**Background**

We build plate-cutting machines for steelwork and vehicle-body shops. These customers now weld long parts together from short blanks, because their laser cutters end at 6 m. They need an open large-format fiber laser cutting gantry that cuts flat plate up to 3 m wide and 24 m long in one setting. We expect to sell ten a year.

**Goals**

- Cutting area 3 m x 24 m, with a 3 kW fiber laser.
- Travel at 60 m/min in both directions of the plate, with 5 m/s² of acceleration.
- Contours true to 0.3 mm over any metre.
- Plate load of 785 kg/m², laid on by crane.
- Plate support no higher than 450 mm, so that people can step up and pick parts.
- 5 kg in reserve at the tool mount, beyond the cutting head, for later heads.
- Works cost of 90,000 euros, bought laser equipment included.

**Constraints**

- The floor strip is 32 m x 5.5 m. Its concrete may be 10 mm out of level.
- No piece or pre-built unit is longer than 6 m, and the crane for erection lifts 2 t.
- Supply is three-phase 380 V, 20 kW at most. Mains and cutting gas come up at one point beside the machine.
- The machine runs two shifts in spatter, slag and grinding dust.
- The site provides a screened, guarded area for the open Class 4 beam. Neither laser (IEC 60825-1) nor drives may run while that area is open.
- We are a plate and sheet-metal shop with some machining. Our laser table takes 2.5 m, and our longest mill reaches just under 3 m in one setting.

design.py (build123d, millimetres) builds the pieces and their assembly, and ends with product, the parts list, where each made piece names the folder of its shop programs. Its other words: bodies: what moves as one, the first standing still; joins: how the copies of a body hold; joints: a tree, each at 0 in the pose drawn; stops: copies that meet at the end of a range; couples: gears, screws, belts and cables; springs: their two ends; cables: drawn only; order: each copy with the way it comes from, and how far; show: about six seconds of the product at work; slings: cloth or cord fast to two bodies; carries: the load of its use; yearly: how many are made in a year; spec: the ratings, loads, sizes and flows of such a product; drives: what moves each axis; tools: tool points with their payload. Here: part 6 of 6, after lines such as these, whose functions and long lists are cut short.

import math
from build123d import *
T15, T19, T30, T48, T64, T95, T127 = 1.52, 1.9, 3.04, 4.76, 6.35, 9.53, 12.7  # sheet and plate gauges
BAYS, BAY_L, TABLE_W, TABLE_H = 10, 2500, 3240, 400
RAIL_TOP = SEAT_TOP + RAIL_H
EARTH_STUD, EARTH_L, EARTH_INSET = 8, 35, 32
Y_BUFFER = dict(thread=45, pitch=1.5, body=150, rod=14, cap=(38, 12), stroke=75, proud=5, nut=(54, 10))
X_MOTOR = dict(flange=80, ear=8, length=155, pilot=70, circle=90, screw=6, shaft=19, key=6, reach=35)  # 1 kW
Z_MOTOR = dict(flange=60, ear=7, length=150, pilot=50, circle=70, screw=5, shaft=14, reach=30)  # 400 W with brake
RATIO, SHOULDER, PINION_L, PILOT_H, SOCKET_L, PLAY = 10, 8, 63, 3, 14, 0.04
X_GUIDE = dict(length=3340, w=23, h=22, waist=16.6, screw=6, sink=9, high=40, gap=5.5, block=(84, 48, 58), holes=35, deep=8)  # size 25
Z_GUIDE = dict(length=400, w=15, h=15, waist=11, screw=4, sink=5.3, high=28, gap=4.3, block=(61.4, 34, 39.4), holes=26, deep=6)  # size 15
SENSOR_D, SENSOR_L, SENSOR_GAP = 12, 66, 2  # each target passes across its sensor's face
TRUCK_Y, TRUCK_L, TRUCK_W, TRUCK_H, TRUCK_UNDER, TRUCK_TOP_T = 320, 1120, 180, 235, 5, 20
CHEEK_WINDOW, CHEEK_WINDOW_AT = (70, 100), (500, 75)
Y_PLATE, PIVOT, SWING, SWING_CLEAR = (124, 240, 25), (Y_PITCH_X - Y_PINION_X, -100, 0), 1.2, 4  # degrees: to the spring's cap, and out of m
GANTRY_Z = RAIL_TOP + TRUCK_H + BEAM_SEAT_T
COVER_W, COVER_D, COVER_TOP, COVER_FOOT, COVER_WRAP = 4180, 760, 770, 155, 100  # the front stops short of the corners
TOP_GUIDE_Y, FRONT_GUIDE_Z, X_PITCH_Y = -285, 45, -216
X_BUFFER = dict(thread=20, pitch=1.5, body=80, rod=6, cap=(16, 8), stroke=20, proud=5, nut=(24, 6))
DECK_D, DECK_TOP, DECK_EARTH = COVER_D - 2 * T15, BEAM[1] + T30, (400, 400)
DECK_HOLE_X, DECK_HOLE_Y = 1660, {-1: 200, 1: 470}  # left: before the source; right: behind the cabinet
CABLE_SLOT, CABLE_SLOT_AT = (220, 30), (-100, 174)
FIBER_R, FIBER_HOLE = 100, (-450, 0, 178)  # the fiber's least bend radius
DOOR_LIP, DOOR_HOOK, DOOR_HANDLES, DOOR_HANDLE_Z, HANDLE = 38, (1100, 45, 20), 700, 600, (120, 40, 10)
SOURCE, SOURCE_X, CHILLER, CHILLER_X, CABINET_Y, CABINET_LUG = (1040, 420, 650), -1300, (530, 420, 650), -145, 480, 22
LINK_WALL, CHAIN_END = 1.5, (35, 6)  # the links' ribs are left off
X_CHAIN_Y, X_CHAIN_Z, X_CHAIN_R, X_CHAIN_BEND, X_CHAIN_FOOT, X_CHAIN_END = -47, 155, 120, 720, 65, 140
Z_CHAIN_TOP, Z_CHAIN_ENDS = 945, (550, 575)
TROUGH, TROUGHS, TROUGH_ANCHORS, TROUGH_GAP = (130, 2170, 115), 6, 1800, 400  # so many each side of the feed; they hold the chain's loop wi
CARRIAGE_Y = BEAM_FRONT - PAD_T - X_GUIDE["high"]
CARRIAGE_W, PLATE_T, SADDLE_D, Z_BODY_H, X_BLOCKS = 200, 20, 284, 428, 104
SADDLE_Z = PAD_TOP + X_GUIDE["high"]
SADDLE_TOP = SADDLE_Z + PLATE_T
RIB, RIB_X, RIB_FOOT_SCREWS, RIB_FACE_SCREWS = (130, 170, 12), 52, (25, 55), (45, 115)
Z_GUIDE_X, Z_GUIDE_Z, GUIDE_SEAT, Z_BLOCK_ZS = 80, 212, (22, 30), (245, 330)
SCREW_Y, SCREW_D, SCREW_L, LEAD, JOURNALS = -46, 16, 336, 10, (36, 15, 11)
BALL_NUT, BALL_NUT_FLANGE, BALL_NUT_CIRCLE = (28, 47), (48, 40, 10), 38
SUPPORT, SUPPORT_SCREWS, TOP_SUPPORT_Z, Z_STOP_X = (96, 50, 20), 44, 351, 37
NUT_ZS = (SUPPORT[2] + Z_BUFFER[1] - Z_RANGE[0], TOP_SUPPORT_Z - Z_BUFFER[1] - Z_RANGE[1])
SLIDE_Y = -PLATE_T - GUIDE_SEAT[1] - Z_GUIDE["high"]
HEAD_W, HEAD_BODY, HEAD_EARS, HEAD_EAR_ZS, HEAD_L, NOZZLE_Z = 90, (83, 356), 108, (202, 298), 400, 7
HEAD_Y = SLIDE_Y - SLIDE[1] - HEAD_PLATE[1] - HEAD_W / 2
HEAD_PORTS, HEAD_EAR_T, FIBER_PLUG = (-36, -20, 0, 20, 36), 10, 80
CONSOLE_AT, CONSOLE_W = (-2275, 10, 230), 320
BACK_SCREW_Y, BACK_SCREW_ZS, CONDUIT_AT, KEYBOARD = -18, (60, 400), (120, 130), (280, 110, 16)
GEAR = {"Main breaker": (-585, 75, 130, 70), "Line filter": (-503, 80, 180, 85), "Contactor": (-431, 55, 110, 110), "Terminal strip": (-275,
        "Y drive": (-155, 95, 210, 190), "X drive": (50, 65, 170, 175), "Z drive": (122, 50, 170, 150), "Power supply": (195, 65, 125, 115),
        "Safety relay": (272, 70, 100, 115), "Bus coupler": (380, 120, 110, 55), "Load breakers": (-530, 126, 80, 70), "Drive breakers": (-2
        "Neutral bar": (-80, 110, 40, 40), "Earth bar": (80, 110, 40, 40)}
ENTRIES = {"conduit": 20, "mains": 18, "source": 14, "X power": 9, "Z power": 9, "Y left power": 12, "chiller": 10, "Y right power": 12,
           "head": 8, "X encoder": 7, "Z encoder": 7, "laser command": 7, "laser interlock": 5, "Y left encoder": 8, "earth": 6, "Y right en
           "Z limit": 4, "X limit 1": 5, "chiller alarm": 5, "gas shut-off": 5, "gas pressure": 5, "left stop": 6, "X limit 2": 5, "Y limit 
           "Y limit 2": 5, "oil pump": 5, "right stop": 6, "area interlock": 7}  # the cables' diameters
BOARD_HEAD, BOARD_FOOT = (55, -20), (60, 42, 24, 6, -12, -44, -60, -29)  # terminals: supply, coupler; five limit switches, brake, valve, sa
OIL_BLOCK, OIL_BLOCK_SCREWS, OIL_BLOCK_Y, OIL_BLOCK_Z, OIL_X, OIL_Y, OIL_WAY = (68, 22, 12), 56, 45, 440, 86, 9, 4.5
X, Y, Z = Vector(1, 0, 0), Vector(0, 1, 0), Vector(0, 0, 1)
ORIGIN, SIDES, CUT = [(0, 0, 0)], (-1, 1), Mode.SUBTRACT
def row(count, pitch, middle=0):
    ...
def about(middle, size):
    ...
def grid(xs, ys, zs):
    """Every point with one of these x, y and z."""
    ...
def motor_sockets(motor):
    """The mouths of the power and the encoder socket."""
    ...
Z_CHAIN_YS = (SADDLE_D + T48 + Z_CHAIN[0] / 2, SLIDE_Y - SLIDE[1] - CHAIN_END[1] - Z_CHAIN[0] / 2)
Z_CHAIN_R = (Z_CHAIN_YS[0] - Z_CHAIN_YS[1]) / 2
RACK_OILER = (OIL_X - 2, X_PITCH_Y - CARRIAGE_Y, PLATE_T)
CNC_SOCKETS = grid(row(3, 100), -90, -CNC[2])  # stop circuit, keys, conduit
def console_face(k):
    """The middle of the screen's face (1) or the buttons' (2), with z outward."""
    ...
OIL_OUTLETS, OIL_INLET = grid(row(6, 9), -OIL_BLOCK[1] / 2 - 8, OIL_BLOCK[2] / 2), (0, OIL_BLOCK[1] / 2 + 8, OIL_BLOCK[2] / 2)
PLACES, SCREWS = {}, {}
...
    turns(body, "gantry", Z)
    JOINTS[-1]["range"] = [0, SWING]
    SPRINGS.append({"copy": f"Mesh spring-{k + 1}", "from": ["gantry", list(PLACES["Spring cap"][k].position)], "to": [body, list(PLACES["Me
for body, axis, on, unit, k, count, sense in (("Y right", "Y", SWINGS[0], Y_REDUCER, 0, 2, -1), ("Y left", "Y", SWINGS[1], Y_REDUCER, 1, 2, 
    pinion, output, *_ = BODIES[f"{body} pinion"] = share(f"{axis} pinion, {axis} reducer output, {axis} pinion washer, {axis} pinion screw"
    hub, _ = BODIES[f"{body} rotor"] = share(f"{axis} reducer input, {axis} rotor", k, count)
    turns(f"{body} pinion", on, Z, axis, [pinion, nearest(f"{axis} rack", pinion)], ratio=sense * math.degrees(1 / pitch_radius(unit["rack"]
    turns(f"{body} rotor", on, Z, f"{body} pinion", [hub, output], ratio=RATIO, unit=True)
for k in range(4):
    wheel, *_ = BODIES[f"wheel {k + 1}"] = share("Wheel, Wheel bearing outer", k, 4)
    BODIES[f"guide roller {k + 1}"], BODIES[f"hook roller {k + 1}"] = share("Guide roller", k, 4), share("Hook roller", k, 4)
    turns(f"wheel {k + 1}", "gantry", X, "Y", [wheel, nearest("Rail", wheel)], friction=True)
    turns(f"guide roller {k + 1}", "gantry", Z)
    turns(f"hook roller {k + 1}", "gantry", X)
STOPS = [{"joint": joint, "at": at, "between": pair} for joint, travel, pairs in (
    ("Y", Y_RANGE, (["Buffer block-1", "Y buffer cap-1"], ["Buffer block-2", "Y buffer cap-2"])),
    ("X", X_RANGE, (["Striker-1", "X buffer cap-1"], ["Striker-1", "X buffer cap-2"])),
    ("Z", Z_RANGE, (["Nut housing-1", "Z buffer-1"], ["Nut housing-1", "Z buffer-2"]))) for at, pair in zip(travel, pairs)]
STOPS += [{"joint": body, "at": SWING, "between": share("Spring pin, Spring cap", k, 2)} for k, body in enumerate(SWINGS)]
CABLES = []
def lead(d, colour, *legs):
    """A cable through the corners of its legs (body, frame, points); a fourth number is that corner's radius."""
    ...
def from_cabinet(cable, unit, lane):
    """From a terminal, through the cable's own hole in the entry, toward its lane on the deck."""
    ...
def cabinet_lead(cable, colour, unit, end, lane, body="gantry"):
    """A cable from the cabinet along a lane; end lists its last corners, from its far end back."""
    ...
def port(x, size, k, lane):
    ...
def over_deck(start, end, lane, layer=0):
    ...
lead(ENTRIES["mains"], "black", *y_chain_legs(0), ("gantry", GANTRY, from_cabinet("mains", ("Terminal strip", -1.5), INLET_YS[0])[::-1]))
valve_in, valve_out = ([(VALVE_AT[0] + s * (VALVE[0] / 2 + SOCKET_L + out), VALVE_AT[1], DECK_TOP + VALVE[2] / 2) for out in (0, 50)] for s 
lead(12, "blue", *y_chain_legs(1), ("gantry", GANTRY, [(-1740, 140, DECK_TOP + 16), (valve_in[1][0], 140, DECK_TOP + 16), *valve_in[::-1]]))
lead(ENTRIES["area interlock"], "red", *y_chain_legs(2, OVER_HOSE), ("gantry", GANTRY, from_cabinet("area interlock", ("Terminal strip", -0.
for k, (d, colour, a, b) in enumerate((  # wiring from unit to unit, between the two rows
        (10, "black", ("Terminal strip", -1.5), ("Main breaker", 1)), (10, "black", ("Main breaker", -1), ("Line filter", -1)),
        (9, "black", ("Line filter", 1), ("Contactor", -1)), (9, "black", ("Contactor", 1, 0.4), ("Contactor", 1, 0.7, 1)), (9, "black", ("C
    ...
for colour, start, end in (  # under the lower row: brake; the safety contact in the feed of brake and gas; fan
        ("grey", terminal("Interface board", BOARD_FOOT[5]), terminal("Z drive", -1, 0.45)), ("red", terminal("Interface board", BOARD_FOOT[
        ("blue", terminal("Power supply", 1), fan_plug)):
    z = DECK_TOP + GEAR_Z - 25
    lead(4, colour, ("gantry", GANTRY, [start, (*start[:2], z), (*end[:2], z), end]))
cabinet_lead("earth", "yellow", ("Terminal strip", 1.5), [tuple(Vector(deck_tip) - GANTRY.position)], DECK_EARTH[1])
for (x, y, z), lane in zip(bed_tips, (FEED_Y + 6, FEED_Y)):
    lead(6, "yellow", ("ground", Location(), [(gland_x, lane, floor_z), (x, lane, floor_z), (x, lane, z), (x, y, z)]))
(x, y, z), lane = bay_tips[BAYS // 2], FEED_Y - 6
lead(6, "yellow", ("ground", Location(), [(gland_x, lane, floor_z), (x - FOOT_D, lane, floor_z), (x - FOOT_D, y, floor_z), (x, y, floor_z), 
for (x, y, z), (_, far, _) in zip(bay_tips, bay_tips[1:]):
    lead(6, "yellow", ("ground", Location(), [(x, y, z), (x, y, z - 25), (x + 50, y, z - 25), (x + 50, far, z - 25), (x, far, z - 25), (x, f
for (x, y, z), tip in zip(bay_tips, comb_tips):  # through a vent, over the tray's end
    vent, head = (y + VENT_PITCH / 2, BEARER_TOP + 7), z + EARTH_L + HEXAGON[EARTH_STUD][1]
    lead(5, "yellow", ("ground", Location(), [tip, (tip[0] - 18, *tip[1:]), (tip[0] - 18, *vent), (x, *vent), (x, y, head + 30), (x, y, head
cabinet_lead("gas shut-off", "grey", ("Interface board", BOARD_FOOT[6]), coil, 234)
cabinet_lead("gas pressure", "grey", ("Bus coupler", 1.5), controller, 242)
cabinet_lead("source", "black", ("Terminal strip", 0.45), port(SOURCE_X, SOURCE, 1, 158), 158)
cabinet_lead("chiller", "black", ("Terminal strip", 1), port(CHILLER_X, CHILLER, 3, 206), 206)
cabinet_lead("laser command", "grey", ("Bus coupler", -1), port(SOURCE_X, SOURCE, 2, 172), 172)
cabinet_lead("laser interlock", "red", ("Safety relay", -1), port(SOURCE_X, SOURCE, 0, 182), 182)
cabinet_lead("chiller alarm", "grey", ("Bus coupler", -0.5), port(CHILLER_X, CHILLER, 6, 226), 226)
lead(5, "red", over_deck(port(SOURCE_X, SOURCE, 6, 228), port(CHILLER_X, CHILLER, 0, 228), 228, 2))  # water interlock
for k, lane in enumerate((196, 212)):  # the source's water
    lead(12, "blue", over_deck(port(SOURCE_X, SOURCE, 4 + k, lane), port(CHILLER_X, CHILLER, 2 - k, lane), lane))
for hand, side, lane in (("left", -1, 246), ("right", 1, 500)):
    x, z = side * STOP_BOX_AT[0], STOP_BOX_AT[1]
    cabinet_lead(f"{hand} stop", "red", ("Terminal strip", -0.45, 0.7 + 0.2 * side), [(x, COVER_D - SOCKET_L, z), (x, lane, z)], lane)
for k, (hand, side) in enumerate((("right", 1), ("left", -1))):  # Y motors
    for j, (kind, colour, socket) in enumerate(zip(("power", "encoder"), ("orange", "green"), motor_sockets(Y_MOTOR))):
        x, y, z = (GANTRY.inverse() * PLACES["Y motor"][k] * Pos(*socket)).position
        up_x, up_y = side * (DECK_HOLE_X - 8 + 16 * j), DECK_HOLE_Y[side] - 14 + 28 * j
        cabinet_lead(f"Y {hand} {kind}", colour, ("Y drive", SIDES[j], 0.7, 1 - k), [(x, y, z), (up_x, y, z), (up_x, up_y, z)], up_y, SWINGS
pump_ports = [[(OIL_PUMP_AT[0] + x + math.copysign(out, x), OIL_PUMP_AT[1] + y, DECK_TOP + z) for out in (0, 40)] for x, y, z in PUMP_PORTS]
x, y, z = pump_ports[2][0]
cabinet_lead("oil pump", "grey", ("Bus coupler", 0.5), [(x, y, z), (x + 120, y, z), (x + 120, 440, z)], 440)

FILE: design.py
for place, side, outlet in zip(PLACES["Oil nozzle"], (1, -1), pump_ports[1::-1]):  # oil to the Y racks
    x, y, z = (GANTRY.inverse() * place * Pos(0, 0, 16)).position
    up_x, up_y = side * (DECK_HOLE_X - 10), DECK_HOLE_Y[side] + 19
    lead(4, "yellow", over_deck(outlet, [(x, y, z), (x, y, -50), (up_x, y, -50), (up_x, up_y, -50)], up_y, 3))
for k, place in enumerate(PLACES["Y limit switch"]):
    x, y, z = (GANTRY.inverse() * place * Pos(0, 0, SENSOR_L)).position
    level, up_x, up_y = RAIL_TOP + CHEEK_WINDOW_AT[1] - GANTRY_Z, DECK_HOLE_X + 20 * SIDES[k], DECK_HOLE_Y[1] + 3 * SIDES[k]
    cabinet_lead(f"Y limit {k + 1}", "grey", ("Interface board", BOARD_FOOT[k]), [(x, y, z), (x, y, level), (up_x, y, level), (up_x, up_y, level)], up_y)
for k, (side, place) in enumerate(zip(SIDES, PLACES["X limit switch"])):
    x, y, z = (GANTRY.inverse() * place * Pos(0, 0, SENSOR_L)).position
    up_x, up_y = side * (DECK_HOLE_X + 9), DECK_HOLE_Y[side] - 16
    cabinet_lead(f"X limit {k + 1}", "grey", ("Interface board", BOARD_FOOT[2 + k]), [(x, y, z), (x, y, z - 18), (x, up_y, z - 18), (up_x, up_y, z - 18)], up_y)

inlet = Vector(CONSOLE_AT) + (CONDUIT_AT[0], 0, CONDUIT_AT[1])
cnc_sockets = [[tuple((console_face(1) * Pos(x, y, z - T15 - SOCKET_L - out)).position) for out in (0, 35)] for x, y, z in CNC_SOCKETS]
conduit = from_cabinet("conduit", ("Terminal strip", -0.9), 85)[::-1]
over = [(inlet.X, 85, inlet.Z), (inlet.X, 85, COVER_TOP + 25), (inlet.X + 150, 85, COVER_TOP + 25), (inlet.X + 150, *conduit[0][1:])]
lead(ENTRIES["conduit"], "white", ("gantry", CONSOLE, [*cnc_sockets[2], (CONDUIT_AT[0], -40, CONDUIT_AT[1])]), ("gantry", GANTRY, over + conduit))
for k, button in enumerate(BUTTONS):
    lead(4, "red" if k == 0 else "grey", ("gantry", button, [(0, 0, -T15 - 46), (0, 0, -T15 - 76)]), ("gantry", CONSOLE, cnc_sockets[k > 0][::-1]))


def along_x_chain(y, off):
    """The legs through the X chain, so far outside its middle line; and y and z where they reach the carriage."""
    far, low, top = X_CHAIN_BEND + X_CHAIN_R + off, X_CHAIN_Z - off, X_CHAIN_Z + 2 * X_CHAIN_R + off
    return [("gantry", GANTRY, [(X_CHAIN_FOOT - CHAIN_END[0], y, low, FIBER_R), (far, y, low, X_CHAIN_R + off), (far, y, top, X_CHAIN_R + off)]),
            ("carriage", CARRIAGE, [(X_CHAIN_END, y - CARRIAGE_Y, top)])], y - CARRIAGE_Y, top


def through_x_chain(start, lane, k, layer):
    """From the deck, through the slot in the front panel, and along the X chain's outer (1), inner (-1) or middle layer."""
    y, off = row(5, 12.5, X_CHAIN_Y + 6.25 * (not layer))[k], layer * LAYER
    x, z = row(11, 17, CABLE_SLOT_AT[0])[k + {1: 0, -1: 5, 0: 7}[layer]], CABLE_SLOT_AT[1] - 0.7 * off
    legs, *end = along_x_chain(y, off)
    return [("gantry", GANTRY, [*start, (x, lane, DECK_TOP + 32), (x, 30, z), (x, y, z)]), *legs], *end


def onto_lane(start, lane):
    return [*start, (start[-1][0], lane, DECK_TOP + 32)]


LAYER, (back, front) = 8, Z_CHAIN_YS
for d, colour, start, lane, k, j in (  # to the head: gas, water out and back, control
        (12, "blue", onto_lane(valve_out, 126), 126, 0, 1), (8, "blue", onto_lane(port(CHILLER_X, CHILLER, 4, 224), 224), 224, 1, 0),
        (8, "blue", onto_lane(port(CHILLER_X, CHILLER, 5, 214), 214), 214, 3, 4), (ENTRIES["head"], "grey", from_cabinet("head", ("Bus coupler", 1), 112), 112, 4, 3)):
    legs, y, z = through_x_chain(start, lane, k, 1)
    x, end = row(5, 11.5)[j], (HEAD_PORTS[j], front, NOZZLE_Z + HEAD_BODY[1] + SOCKET_L)
    lead(d, colour, *legs, ("carriage", CARRIAGE, [(x, y, z), (x, y, z + 48), (x, back, z + 100), (x, back, Z_CHAIN_TOP, Z_CHAIN_R), (x, front, Z_CHAIN_TOP, Z_CHAIN_R)]),
         ("slide", CARRIAGE, [(x, front, Z_CHAIN_ENDS[1] - 15), (*end[:2], end[2] + 18), end]))

# The fiber crosses the front panel aslant, in a grommet of its own, and bends nowhere tighter than FIBER_R
legs, y, z = along_x_chain(X_CHAIN_Y, LAYER)
way_out = [*port(SOURCE_X, SOURCE, 2, 140), *(tuple(Vector(FIBER_HOLE) + Vector(-1, 1, 0.4) * v) for v in (140, X_CHAIN_Y))]
plug_z = NOZZLE_Z + HEAD_L + FIBER_PLUG
lead(9, "yellow", ("gantry", GANTRY, [(*p, FIBER_R) for p in way_out]), *legs,
     ("carriage", CARRIAGE, [(0, y, z, FIBER_R), (0, back, z + 125, FIBER_R), (0, back, Z_CHAIN_TOP, Z_CHAIN_R), (0, front, Z_CHAIN_TOP, Z_CHAIN_R)]),
     ("slide", CARRIAGE, [(0, front, plug_z + 84, FIBER_R), (0, HEAD_Y, plug_z + 31, FIBER_R), (0, HEAD_Y, plug_z)]))

RISER_X = 14 - CARRIAGE_W / 2
for k, (axis, motor, j) in enumerate((("X", X_MOTOR, 0), ("X", X_MOTOR, 1), ("Z", Z_MOTOR, 0), ("Z", Z_MOTOR, 1))):
    cable, lane = f"{axis} {('power', 'encoder')[j]}", 150 + 11 * k
    legs, y, z = through_x_chain(from_cabinet(cable, (f"{axis} drive", SIDES[j]), lane), lane, k, -1)
    end = (CARRIAGE.inverse() * PLACES[f"{axis} motor"][0] * Pos(*motor_sockets(motor)[j])).position
    lead(ENTRIES[cable], ("orange", "green")[j], *legs, ("carriage", CARRIAGE, [(RISER_X, y, z), (RISER_X, y, end.Z), (RISER_X, end.Y, end.Z), tuple(end)]))
legs, y, z = through_x_chain(from_cabinet("Z limit", ("Interface board", BOARD_FOOT[4]), 98), 98, 4, -1)
end = (CARRIAGE.inverse() * PLACES["Z limit switch"][0] * Pos(0, 0, SENSOR_L)).position
lead(4, "grey", *legs, ("carriage", CARRIAGE, [(RISER_X, y, z), (RISER_X, y, Z_BODY_H), (RISER_X, end.Y + 40, Z_BODY_H), (end.X, end.Y + 40, Z_BODY_H), (end.X, end.Y + 40, end.Z), tuple(end)]))

# Oil on carriage and slide; the tubes pass behind the ribs, and the slide's fourth outlet is plugged
(x_inlet, *x_outlets), (z_inlet, *z_outlets) = ([tuple((CARRIAGE.inverse() * place * Pos(*p)).position) for p in (OIL_INLET, *OIL_OUTLETS)] for place in PLACES["Oil distributor"])
legs, y, z = through_x_chain(onto_lane(pump_ports[3], 140), 140, 3, 0)
behind, level, top_y = RIB[0] + 10, SADDLE_TOP + 70, TOP_GUIDE_Y - CARRIAGE_Y
lead(4, "yellow", *legs, ("carriage", CARRIAGE, [(RISER_X, y, z), (RISER_X, y, Z_BODY_H - 6), (RISER_X, behind, Z_BODY_H - 6), (RISER_X, behind, level), (0, behind, level),
                                                 (0, OIL_Y, level), (0, OIL_Y, x_inlet[2]), x_inlet]))
front_ports, top_ports = grid(about(0, -2 * OIL_X), OIL_Y, FRONT_GUIDE_Z + X_GUIDE["block"][1] / 2 - 0.75), grid(about(0, -2 * OIL_X), top_y, SADDLE_Z - 1.5)
for (x, y, z), rise, (px, py, pz) in zip(x_outlets[:3] + x_outlets[4:], (36, 50, 43, 50, 36), (top_ports[0], front_ports[0], (*RACK_OILER[:2], SADDLE_TOP + 16), front_ports[1], top_ports[1])):
    level = SADDLE_TOP + rise
    lead(4, "yellow", ("carriage", CARRIAGE, [(x, y, z), (x, behind, z), (x, behind, level), (px, behind, level), (px, py, level), (px, py, pz)]))
(x, y, z), level, side_x, lane_x, off = x_outlets[3], SADDLE_TOP + 60, RISER_X + 14, 17, 10
lead(4, "yellow", ("carriage", CARRIAGE, [(x, y, z), (x, behind, z), (x, behind, level), (side_x, behind, level), (side_x, behind, Z_BODY_H + 8), (side_x, back + off, Z_BODY_H + 8),
                                          (lane_x, back + off, Z_BODY_H + 8), (lane_x, back + off, Z_CHAIN_TOP + off, Z_CHAIN_R + off), (lane_x, front - off, Z_CHAIN_TOP + off, Z_CHAIN_R + off)]),
     ("slide", CARRIAGE, [(lane_x, front - off, Z_CHAIN_ENDS[1] - CHAIN_END[0]), (*z_inlet[:2], z_inlet[2] + 25), z_inlet]))
nipple_y, (low, high), gap_x = SLIDE_Y + 6.5, (z + Z_GUIDE["block"][0] / 2 for z in Z_BLOCK_ZS), SUPPORT[0] / 2 + 6
for (x, y, z), drop, end in zip(z_outlets[:3] + z_outlets[4:], (14, 19, 24, 19, 14), (
        [(-Z_GUIDE_X, nipple_y, high)], [(-gap_x, nipple_y, low + 15), (-Z_GUIDE_X, nipple_y, low + 15), (-Z_GUIDE_X, nipple_y, low)],
        grid((-gap_x, -BALL_NUT_FLANGE[0] / 2), SCREW_Y, NUT_ZS[0] - BALL_NUT_FLANGE[2] / 2),
        [(gap_x, nipple_y, low + 15), (Z_GUIDE_X, nipple_y, low + 15), (Z_GUIDE_X, nipple_y, low)], [(Z_GUIDE_X, nipple_y, high)])):
    lead(4, "yellow", ("slide", CARRIAGE, [(x, y, z), (x, y, z - drop), (end[0][0], y, z - drop, 12), (*end[0][:2], z - drop, 12), *end]))


# ---- Order of assembly
def put(copies, way=Z, travel=300):
    return [{"put": every(copies) if isinstance(copies, str) else copies, "from": list(way), "travel": travel}] if copies else []


def in_turn(names, way=Z, travel=300, pick=every):
    return [step for name in names.split(", ") for step in put(pick(name), way, travel)]


def alternate(name, way=Z, travel=300):
    """Copies that touch their neighbours: every other one, then the rest."""
    return put(every(name)[::2], way, travel) + put(every(name)[1::2], way, travel)


def fit(names, pick=every, travel=25, sense=1):
    """Each piece in turn along its own axis, as screws, nuts and pins go in."""
    steps = []
    for name in names.split(", "):
        ways = {}
        for copy in pick(name):
            ways.setdefault(tuple(round(v, 6) + 0.0 for v in PLACE_OF[copy].z_axis.direction * sense), []).append(copy)
        steps += [step for way, copies in ways.items() for step in put(copies, way, SCREWS[name][2] + 2 if name in SCREWS else travel)]
    return steps


def aside(name, steps):
    return [{"group": name, "steps": steps}]


def built_in(name, steps, way=Z, travel=500):
    return aside(name, steps) + put([f"@{name}"], way, travel)


def earth_steps(*numbers):
    return fit("Earth stud, Earth nut", lambda name: [every(name)[k] for k in numbers], EARTH_L)


def tray_steps(k):
    return built_in(f"tray {k + 1}", in_turn("Slag tray, Tray extension, Tray end, Tray rib", pick=lambda name: share(name, k, len(TRAYS))))


def door_steps(k, door, path):
    return aside(f"door {k + 1}", put([door]) + fit("Handle, Handle screw", lambda name: share(name, k, 4))) + [{"put": [f"@door {k + 1}"], "path": path}]


def bay_steps(k):
    def pick(names):
        return [copy for copy in every(names) if SPOT[copy][1] // BAY_L == k]

    frame = put(pick("Bearer")) + put(pick("Leg"), -Z) + in_turn("Side channel, End skirt, Bay plate, Rim strip", pick=pick) + fit("Rim screw", pick) + put(pick("Levelling foot"), -Z, 50)
    return built_in(f"bay {k + 1}", frame + earth_steps(3 + k)), built_in(f"comb frame {k + 1}", in_turn("Comb tie, Comb", pick=pick) + earth_steps(3 + BAYS + k))


def segment_steps(tube):
    def pick(names):
        return on_segment(names, tube)

    return built_in(f"segment of {tube}", put([tube]) + put(pick("Sole plate"), -Z) + in_turn(f"Bed flange, Bed cap, {SEATS}, Y stop, Limit dog", pick=pick) + fit("Jack bolt", pick))


def trough_steps(trough):
    def pick(names):
        return [copy for copy in every(names) if abs(SPOT[copy][1] - SPOT[trough][1]) < TROUGH[1] / 2]

    return built_in(f"length of {trough}", in_turn("Chain trough, Trough cleat, Glide bar, Feed pad", pick=pick))


def drive_steps(axis, k, count, way_in, fittings=()):
    """Reducer, pinion and motor on their plate; it is lowered beside the rack, and slid or swung into mesh."""
    def pick(names):
        return share(names, k, count)

    steps = (put(pick(f"{axis} drive plate")) + list(fittings) + put(pick(f"{axis} reducer, {axis} reducer input, {axis} reducer output")) + fit(f"{axis} reducer screw", pick) + put(pick(f"{axis} pinion"), -Z, 80)
             + fit(f"{axis} pinion washer, {axis} pinion screw", pick) + put(pick(f"{axis} motor, {axis} rotor")) + fit(f"{axis} motor screw", pick))
    return aside(f"{axis} drive unit {k + 1}", steps) + [{"put": [f"@{axis} drive unit {k + 1}"], **way_in}]


def truck_steps(k):
    def pick(names):
        return [copy for copy in every(names) if abs(SPOT[copy][0] - TRACK_XS[k]) < 2 * TRUCK_W]

    inboard, wheels, hooks = X * SIDES[k], [], []
    steps = (in_turn(f"Truck top, {CHEEKS}, Truck bulkhead, Roller block, Truck end, Buffer block", -Z, pick=pick) + put(pick("Tow arm"), -inboard) + put(pick("Drive gusset"), inboard)
             + put(pick("Drive shelf"), -Z) + in_turn("Mesh lug, Pivot pin, Oil nozzle", pick=pick)
             + [step for pair in zip(pick("Roller stud"), pick("Guide roller")) for step in put(list(pair), -Z, 40)] + put(pick("Y limit switch"), -Z, 60)
             + [{"put": [nut], "path": [[0, 0, 25], [0, math.copysign(70, TRUCK_MIDDLE - SPOT[nut][1]), 0], [0, 0, -150]]}
                for nut in pick("Roller nut, Sensor nut") if abs(SPOT[nut][0] - TRACK_XS[k]) < TRUCK_W])
    for j in (2 * k, 2 * k + 1):
        near, far = (share("Wheel bearing inner, Wheel bearing outer", i, 8) for i in (2 * j, 2 * j + 1))
        wheels += aside(f"wheel set {j + 1}", put(share("Wheel", j, 4)) + put(near, -inboard, 40) + put(share("Bearing spacer", j, 4), inboard, 60) + put(far, inboard, 40))
        steps += put([f"@wheel set {j + 1}"], -Z, 200)
        hook = put(share("Rail hook", j, 4)) + put(share("Hook block", j, 4), inboard) + put(share("Hook stud, Hook roller", j, 4), inboard, 40)
        hooks += built_in(f"hook {j + 1}", hook, -inboard, 120)
    steps += put(pick("Wheel spacer"), -Z, 120) + put(pick("Axle"), -inboard, 220) + fit("Axle washer, Axle nut", pick) + put(pick("Scraper"), -Z, 60) + fit("Scraper screw", pick)
    swung_in = {"turn": {"at": list(PLACES["Pivot pin"][k].position), "axis": list(Z), "angle": SWING_CLEAR}, "from": list(Z), "travel": 500}
    drive = (drive_steps("Y", k, 2, swung_in, fit("Pivot bush, Spring pin, Mesh spring, Spring cap", pick)) + put(pick("Hold-down sleeve"), Z, 30)
             + fit("Y plate screw, Mesh nut, Mesh screw", pick) + put(pick("Pinion guard"), -Z, 80) + fit("Guard screw", pick))
    return wheels + built_in(f"end carriage {k + 1}", steps) + hooks + fit("Hook screw", pick) + drive


def buffer_steps(axis, size):
    places = PLACES[f"{axis} buffer"]
    return ([step for k, place in enumerate(places) for step in put(share(f"{axis} buffer, {axis} buffer cap, {axis} buffer body", k, len(places)), place.z_axis.direction, size["body"])]
            + fit(f"{axis} buffer nut", travel=size["body"]))


HOOK_ON = [[0, 0, 60], [0, -350, 0]]  # from the front, over the guide and down behind the bar
CRANE_SHIFT = 150  # from the cabinet's place to under the opening between cross bar and end rim
BAY_STEPS = [bay_steps(k) for k in range(BAYS)]
ORDER = [  # screws, studs and nuts on the gantry go in with medium threadlocker
    *put("Anchor"), *put("Jack pad"), *(step for tube in every(BED_TUBES) for step in segment_steps(tube)), *fit("Flange dowel, Flange bolt"),
    *({"put": [nut for nut in every("Flange nut") if (SPOT[nut][0] - SPOT[nearest("Bed flange", nut)][0]) * s > 0], "path": [[0, 20, 0], [150 * s, 0, 0], [0, 0, 400]]} for s in SIDES),
    *in_turn("Anchor washer, Anchor nut", Z, 60),
    *put("Short rail"), *alternate("Rail"), *put(share("Fishplate", 0, 2), -X, 150), *put(share("Fishplate", 1, 2), X, 150), *fit("Fishplate screw"),
    *put("Rail clamp"), *fit("Clamp bolt"), *alternate("Y rack"), *fit("Y rack screw"), *put("Rack pin", Z, 50), *buffer_steps("Y", Y_BUFFER),
    *(step for trough in every("Chain trough") for step in trough_steps(trough)),
    *put("Feed box"), *(step for frame, _ in BAY_STEPS for step in frame), *fit("Seam bolt, Seam nut, Small anchor"),
    *(step for k in range(len(TRAYS)) for step in tray_steps(k)), *(step for _, combs in BAY_STEPS for step in combs), *put("Slat", Z, 100),
    *truck_steps(0), *truck_steps(1),
    *aside("shelf", put("Chain shelf") + fit("Shelf nut")), *aside("front", in_turn("Front panel, Panel extension") + fit("Lid nut")),
    *aside("right deck", put("Right deck") + put(RIGHT_DECK_NUTS, -Z, 25)), *aside("left deck", put("Left deck") + put(LEFT_DECK_NUTS, -Z, 25)),
    *built_in("bridge", in_turn("Beam seat, Beam") + alternate("Top pad") + alternate("Front pad", -Y) + in_turn(f"Bellows guide, {DECK_TUBES}, Joist") + put(["@shelf"]) + put("Sensor lug", -Z)
              + put("Left bridge end", -X) + put("Right bridge end", X) + put(["@right deck"]) + put(["@left deck"])
              + in_turn("Cover post, Cover stud, Front rim, Rear rim, End rim, Cross bar, Corner brace") + [{"put": ["@front"], "path": [[0, 0, 100], [0, -500, 0]]}]
              + put("Left end panel", -X) + put("Right end panel", X)),
    *in_turn("Beam dowel, Beam seat screw", Z, 850),
    *fit("X guide", travel=60), *fit("X guide screw"), *alternate("X rack", Z, 60), *fit("X rack screw"),
    *put(every("X block")[1::2], -X, 1100), *put(every("X block")[::2], -X, 1000),
    *put("X stop", -Y, 80), *fit("X stop screw"), *buffer_steps("X", X_BUFFER), *fit("X limit switch", travel=40), *put(every("Sensor nut")[2:4], -Z, 40),
    *built_in("saddle", in_turn("Saddle, Carriage rib") + fit("Rib foot screw") + put("Chain post", Y) + put("Chain driver", Y) + fit("Post screw")
              + put("X chain end", -Z, 60) + put("Z chain foot", Y, 60) + put(every("X chain screw")[2:], -Z, 15) + put(every("Z chain screw")[:2], Y, 15), Z, 700),
    *built_in("Z body", put("Z body") + put("Striker", Y) + fit("Striker screw, Z limit switch") + put(every("Sensor nut")[4:], Y, 50), -Y, 200), *fit("X block screw, Saddle screw, Rib face screw"),
    *drive_steps("X", 0, 1, {"path": [[0, 4.6, 0], [0, 0, 500]]}), *fit("X plate washer, X plate screw"), *put(every("Oil nozzle")[2:], Z, 30),
    *in_turn("Guide seat, Z guide", -Y, 80), *fit("Z guide screw"), *alternate("Z block", Z, 250),
    *built_in("ball screw", put("Ball screw, Ball nut") + put("Nut housing") + fit("Ball nut screw") + put("Upper support")
              + [step for k in range(2) for step in put(share("Fixed bearing inner, Fixed bearing outer", k, 2))] + in_turn("Bearing cap, Screw collar, Screw lock nut") + fit("Bearing cap screw")
              + put("Loose bearing inner, Loose bearing outer", -Z, 30) + put("Circlip", -Z, 10) + put("Lower support", -Z, 40) + fit("Z buffer", travel=15) + put("Coupling"), -Y, 200),
    *fit("Support screw"), *put("Z motor plate"), *fit("Motor plate screw"), *put("Z motor, Z rotor"), *fit("Z motor screw, Coupling screw"),
    *put("Z slide", -Y, 100), *fit("Z block screw, Nut housing screw, Head dowel"), *put("Head plate", -Y, 60), *fit("Head plate screw"),
    *put("Z chain end", -Y, 60), *put(every("Z chain screw")[2:], -Y, 15), *fit("Oil distributor, Distributor screw"), *put("Spatter shield", -Z, 30), *fit("Shield screw"),
    *put("Cutting head", -Y, 150), *fit("Head screw"), *put("Nozzle", -Z, 20), *put("Fiber plug", Z, 60),
    *put("Hand hole lid", -Y, 20), *fit("Lid screw, Slot grommet, Deck grommet"), *earth_steps(1, 2),
    {"put": ["Earth stud-1"], "path": [[0, 0, -200], [0, 600, 0]]}, *put(["Earth nut-1"], Z, 700),
    *aside("switchgear", put("Mounting plate") + in_turn(", ".join(GEAR), Y) + fit("Switchgear screw, Standoff, Interface board, Board screw")),
    *aside("cabinet", put("Cabinet shell") + in_turn("Plate rail, Cabinet entry end, Cabinet fan end, Cabinet frame, Cabinet gasket", Y)),
    {"put": ["@cabinet"], "path": [[0, 0, 5], [CRANE_SHIFT, 0, 0], [0, 0, 700]]}, *fit("Cabinet foot screw"),
    {"put": ["@switchgear"], "path": [[0, 5, 0], [0, 0, -25], [0, 260, 0], [CRANE_SHIFT, 0, 0], [0, 0, 700]]}, *fit("Mounting screw"), *fit("Cable entry, Outlet filter, Filter fan", travel=90),
    *door_steps(3, "Switchgear cover-1", [[0, 20, 5], [CRANE_SHIFT, 0, 0], [0, 0, 700]]), *fit("Cover screw"),
    *in_turn("Laser source, Chiller, Gas valve, Oil pump", Z, 700), *fit("Cabinet screw, Cabinet nut, Lug screw"),
    *built_in("hood", in_turn("Hood side, Hood top") + put("Hood floor", -Z), Z, 700), {"put": every("Bellows frame"), "path": HOOK_ON}, *fit("End frame screw, Hood frame screw, Hood screw"),
    *put("X chain foot", Z, 60), *put(every("X chain screw")[:2], Z, 15), *fit("Y chain foot, Y chain end", travel=120), *fit("Y chain screw"),
    *({"put": [f"{axis} chain-1"], "in_place": "threaded"} for axis in "YXZ"), {"put": every("Left bellows, Right bellows"), "path": HOOK_ON},
    *built_in("hood door", put("Hood door") + fit("Hood nut"), -Y, 150), *fit("Hood knob"),
    *(step for k, door in enumerate(every("Rear door")) for step in door_steps(k, door, [[0, 0, DOOR_HOOK[2] + 2], [0, 300, 0]])), *fit("Door screw"),
    *(step for k in range(2) for step in put(share("Stop box, Stop box button", k, 2), Y, 40)), *fit("Stop box screw, Stop box nut"),
    *built_in("console", put("Pedestal") + put("Pedestal flange", X) + in_turn("Console shelf, Console front, Console side"), -X), *fit("Pedestal screw"),
    *put("Left nose cover", -Y, 500), *put("Left side cover", -X, 60), *put("Right side cover", X), *fit("Side cover screw"),
    {"put": every("CNC, Screen"), "path": [list(console_face(1).z_axis.direction * -20), [0, 400, 0]]}, *fit("CNC screw"),
    *(step for key in KEYS for pair in zip(every(f"{key} barrel"), every(f"{key} button")) for step in put(list(pair), console_face(2).z_axis.direction, 40)),
    *fit("Stop contacts, Red contacts, Green contacts", sense=-1),
    *built_in("console back", put("Console back") + fit("Console nut"), Y, 100), *fit("Console screw, Grommet"), *put("Keyboard", Z, 40), *fit("Keyboard screw"),
]

product = {
    "name": "Ground-rail fiber laser cutting gantry, 3 m x 24 m",
    "yearly": 10,
    "pieces": PIECES,
    "bodies": BODIES,
    "joins": JOINS,
    "joints": JOINTS,
    "couples": COUPLES,
    "stops": STOPS,
    "springs": SPRINGS,
    "slings": [["Left bellows-1", "gantry", "carriage"], ["Right bellows-1", "gantry", "carriage"],
               ["Y chain-1", "ground", "gantry"], ["X chain-1", "gantry", "carriage"], ["Z chain-1", "carriage", "slide"]],
    "drives": [  # motor torque x ratio x efficiency / pitch radius, or x 2 pi / lead; peak is three times rated, but X is held to its rated force
        *({"joint": "Y", "by": share("Y motor, Y rotor", k, 2), "rated": 2375, "peak": 7125, "speed": 1000} for k in range(2)),
        {"joint": "X", "by": ["X motor-1", "X rotor-1"], "rated": 945, "peak": 945, "speed": 1000},
        {"joint": "Z", "by": ["Z motor-1", "Z rotor-1"], "rated": 715, "peak": 2145, "speed": 500, "brake": True}],
    "tools": [{"on": "Nozzle-1", "at": list(PLACE_OF["Nozzle-1"].position), "payload_kg": 5}],
    "cables": CABLES,
    "order": ORDER,
    "show": [
        {"move": {"X": -400, "Z": 50}, "seconds": 0.6}, {"move": {"Z": -190}, "seconds": 0.5},
        {"move": {"Y": -5000}, "seconds": 1.5}, {"move": {"X": 1300}, "seconds": 0.9}, {"move": {"Y": 0}, "seconds": 1.5}, {"move": {"X": -400}, "seconds": 0.9},
        {"move": {"X": 0, "Z": 0}, "seconds": 0.6}],
    "carries": [{"on": share("Slat", 0, BAYS), "newtons": 58000}],  # 785 kg/m2 on one bay
    "spec": {"grams": 14500000, "volts": 380, "watts": 20000},
}
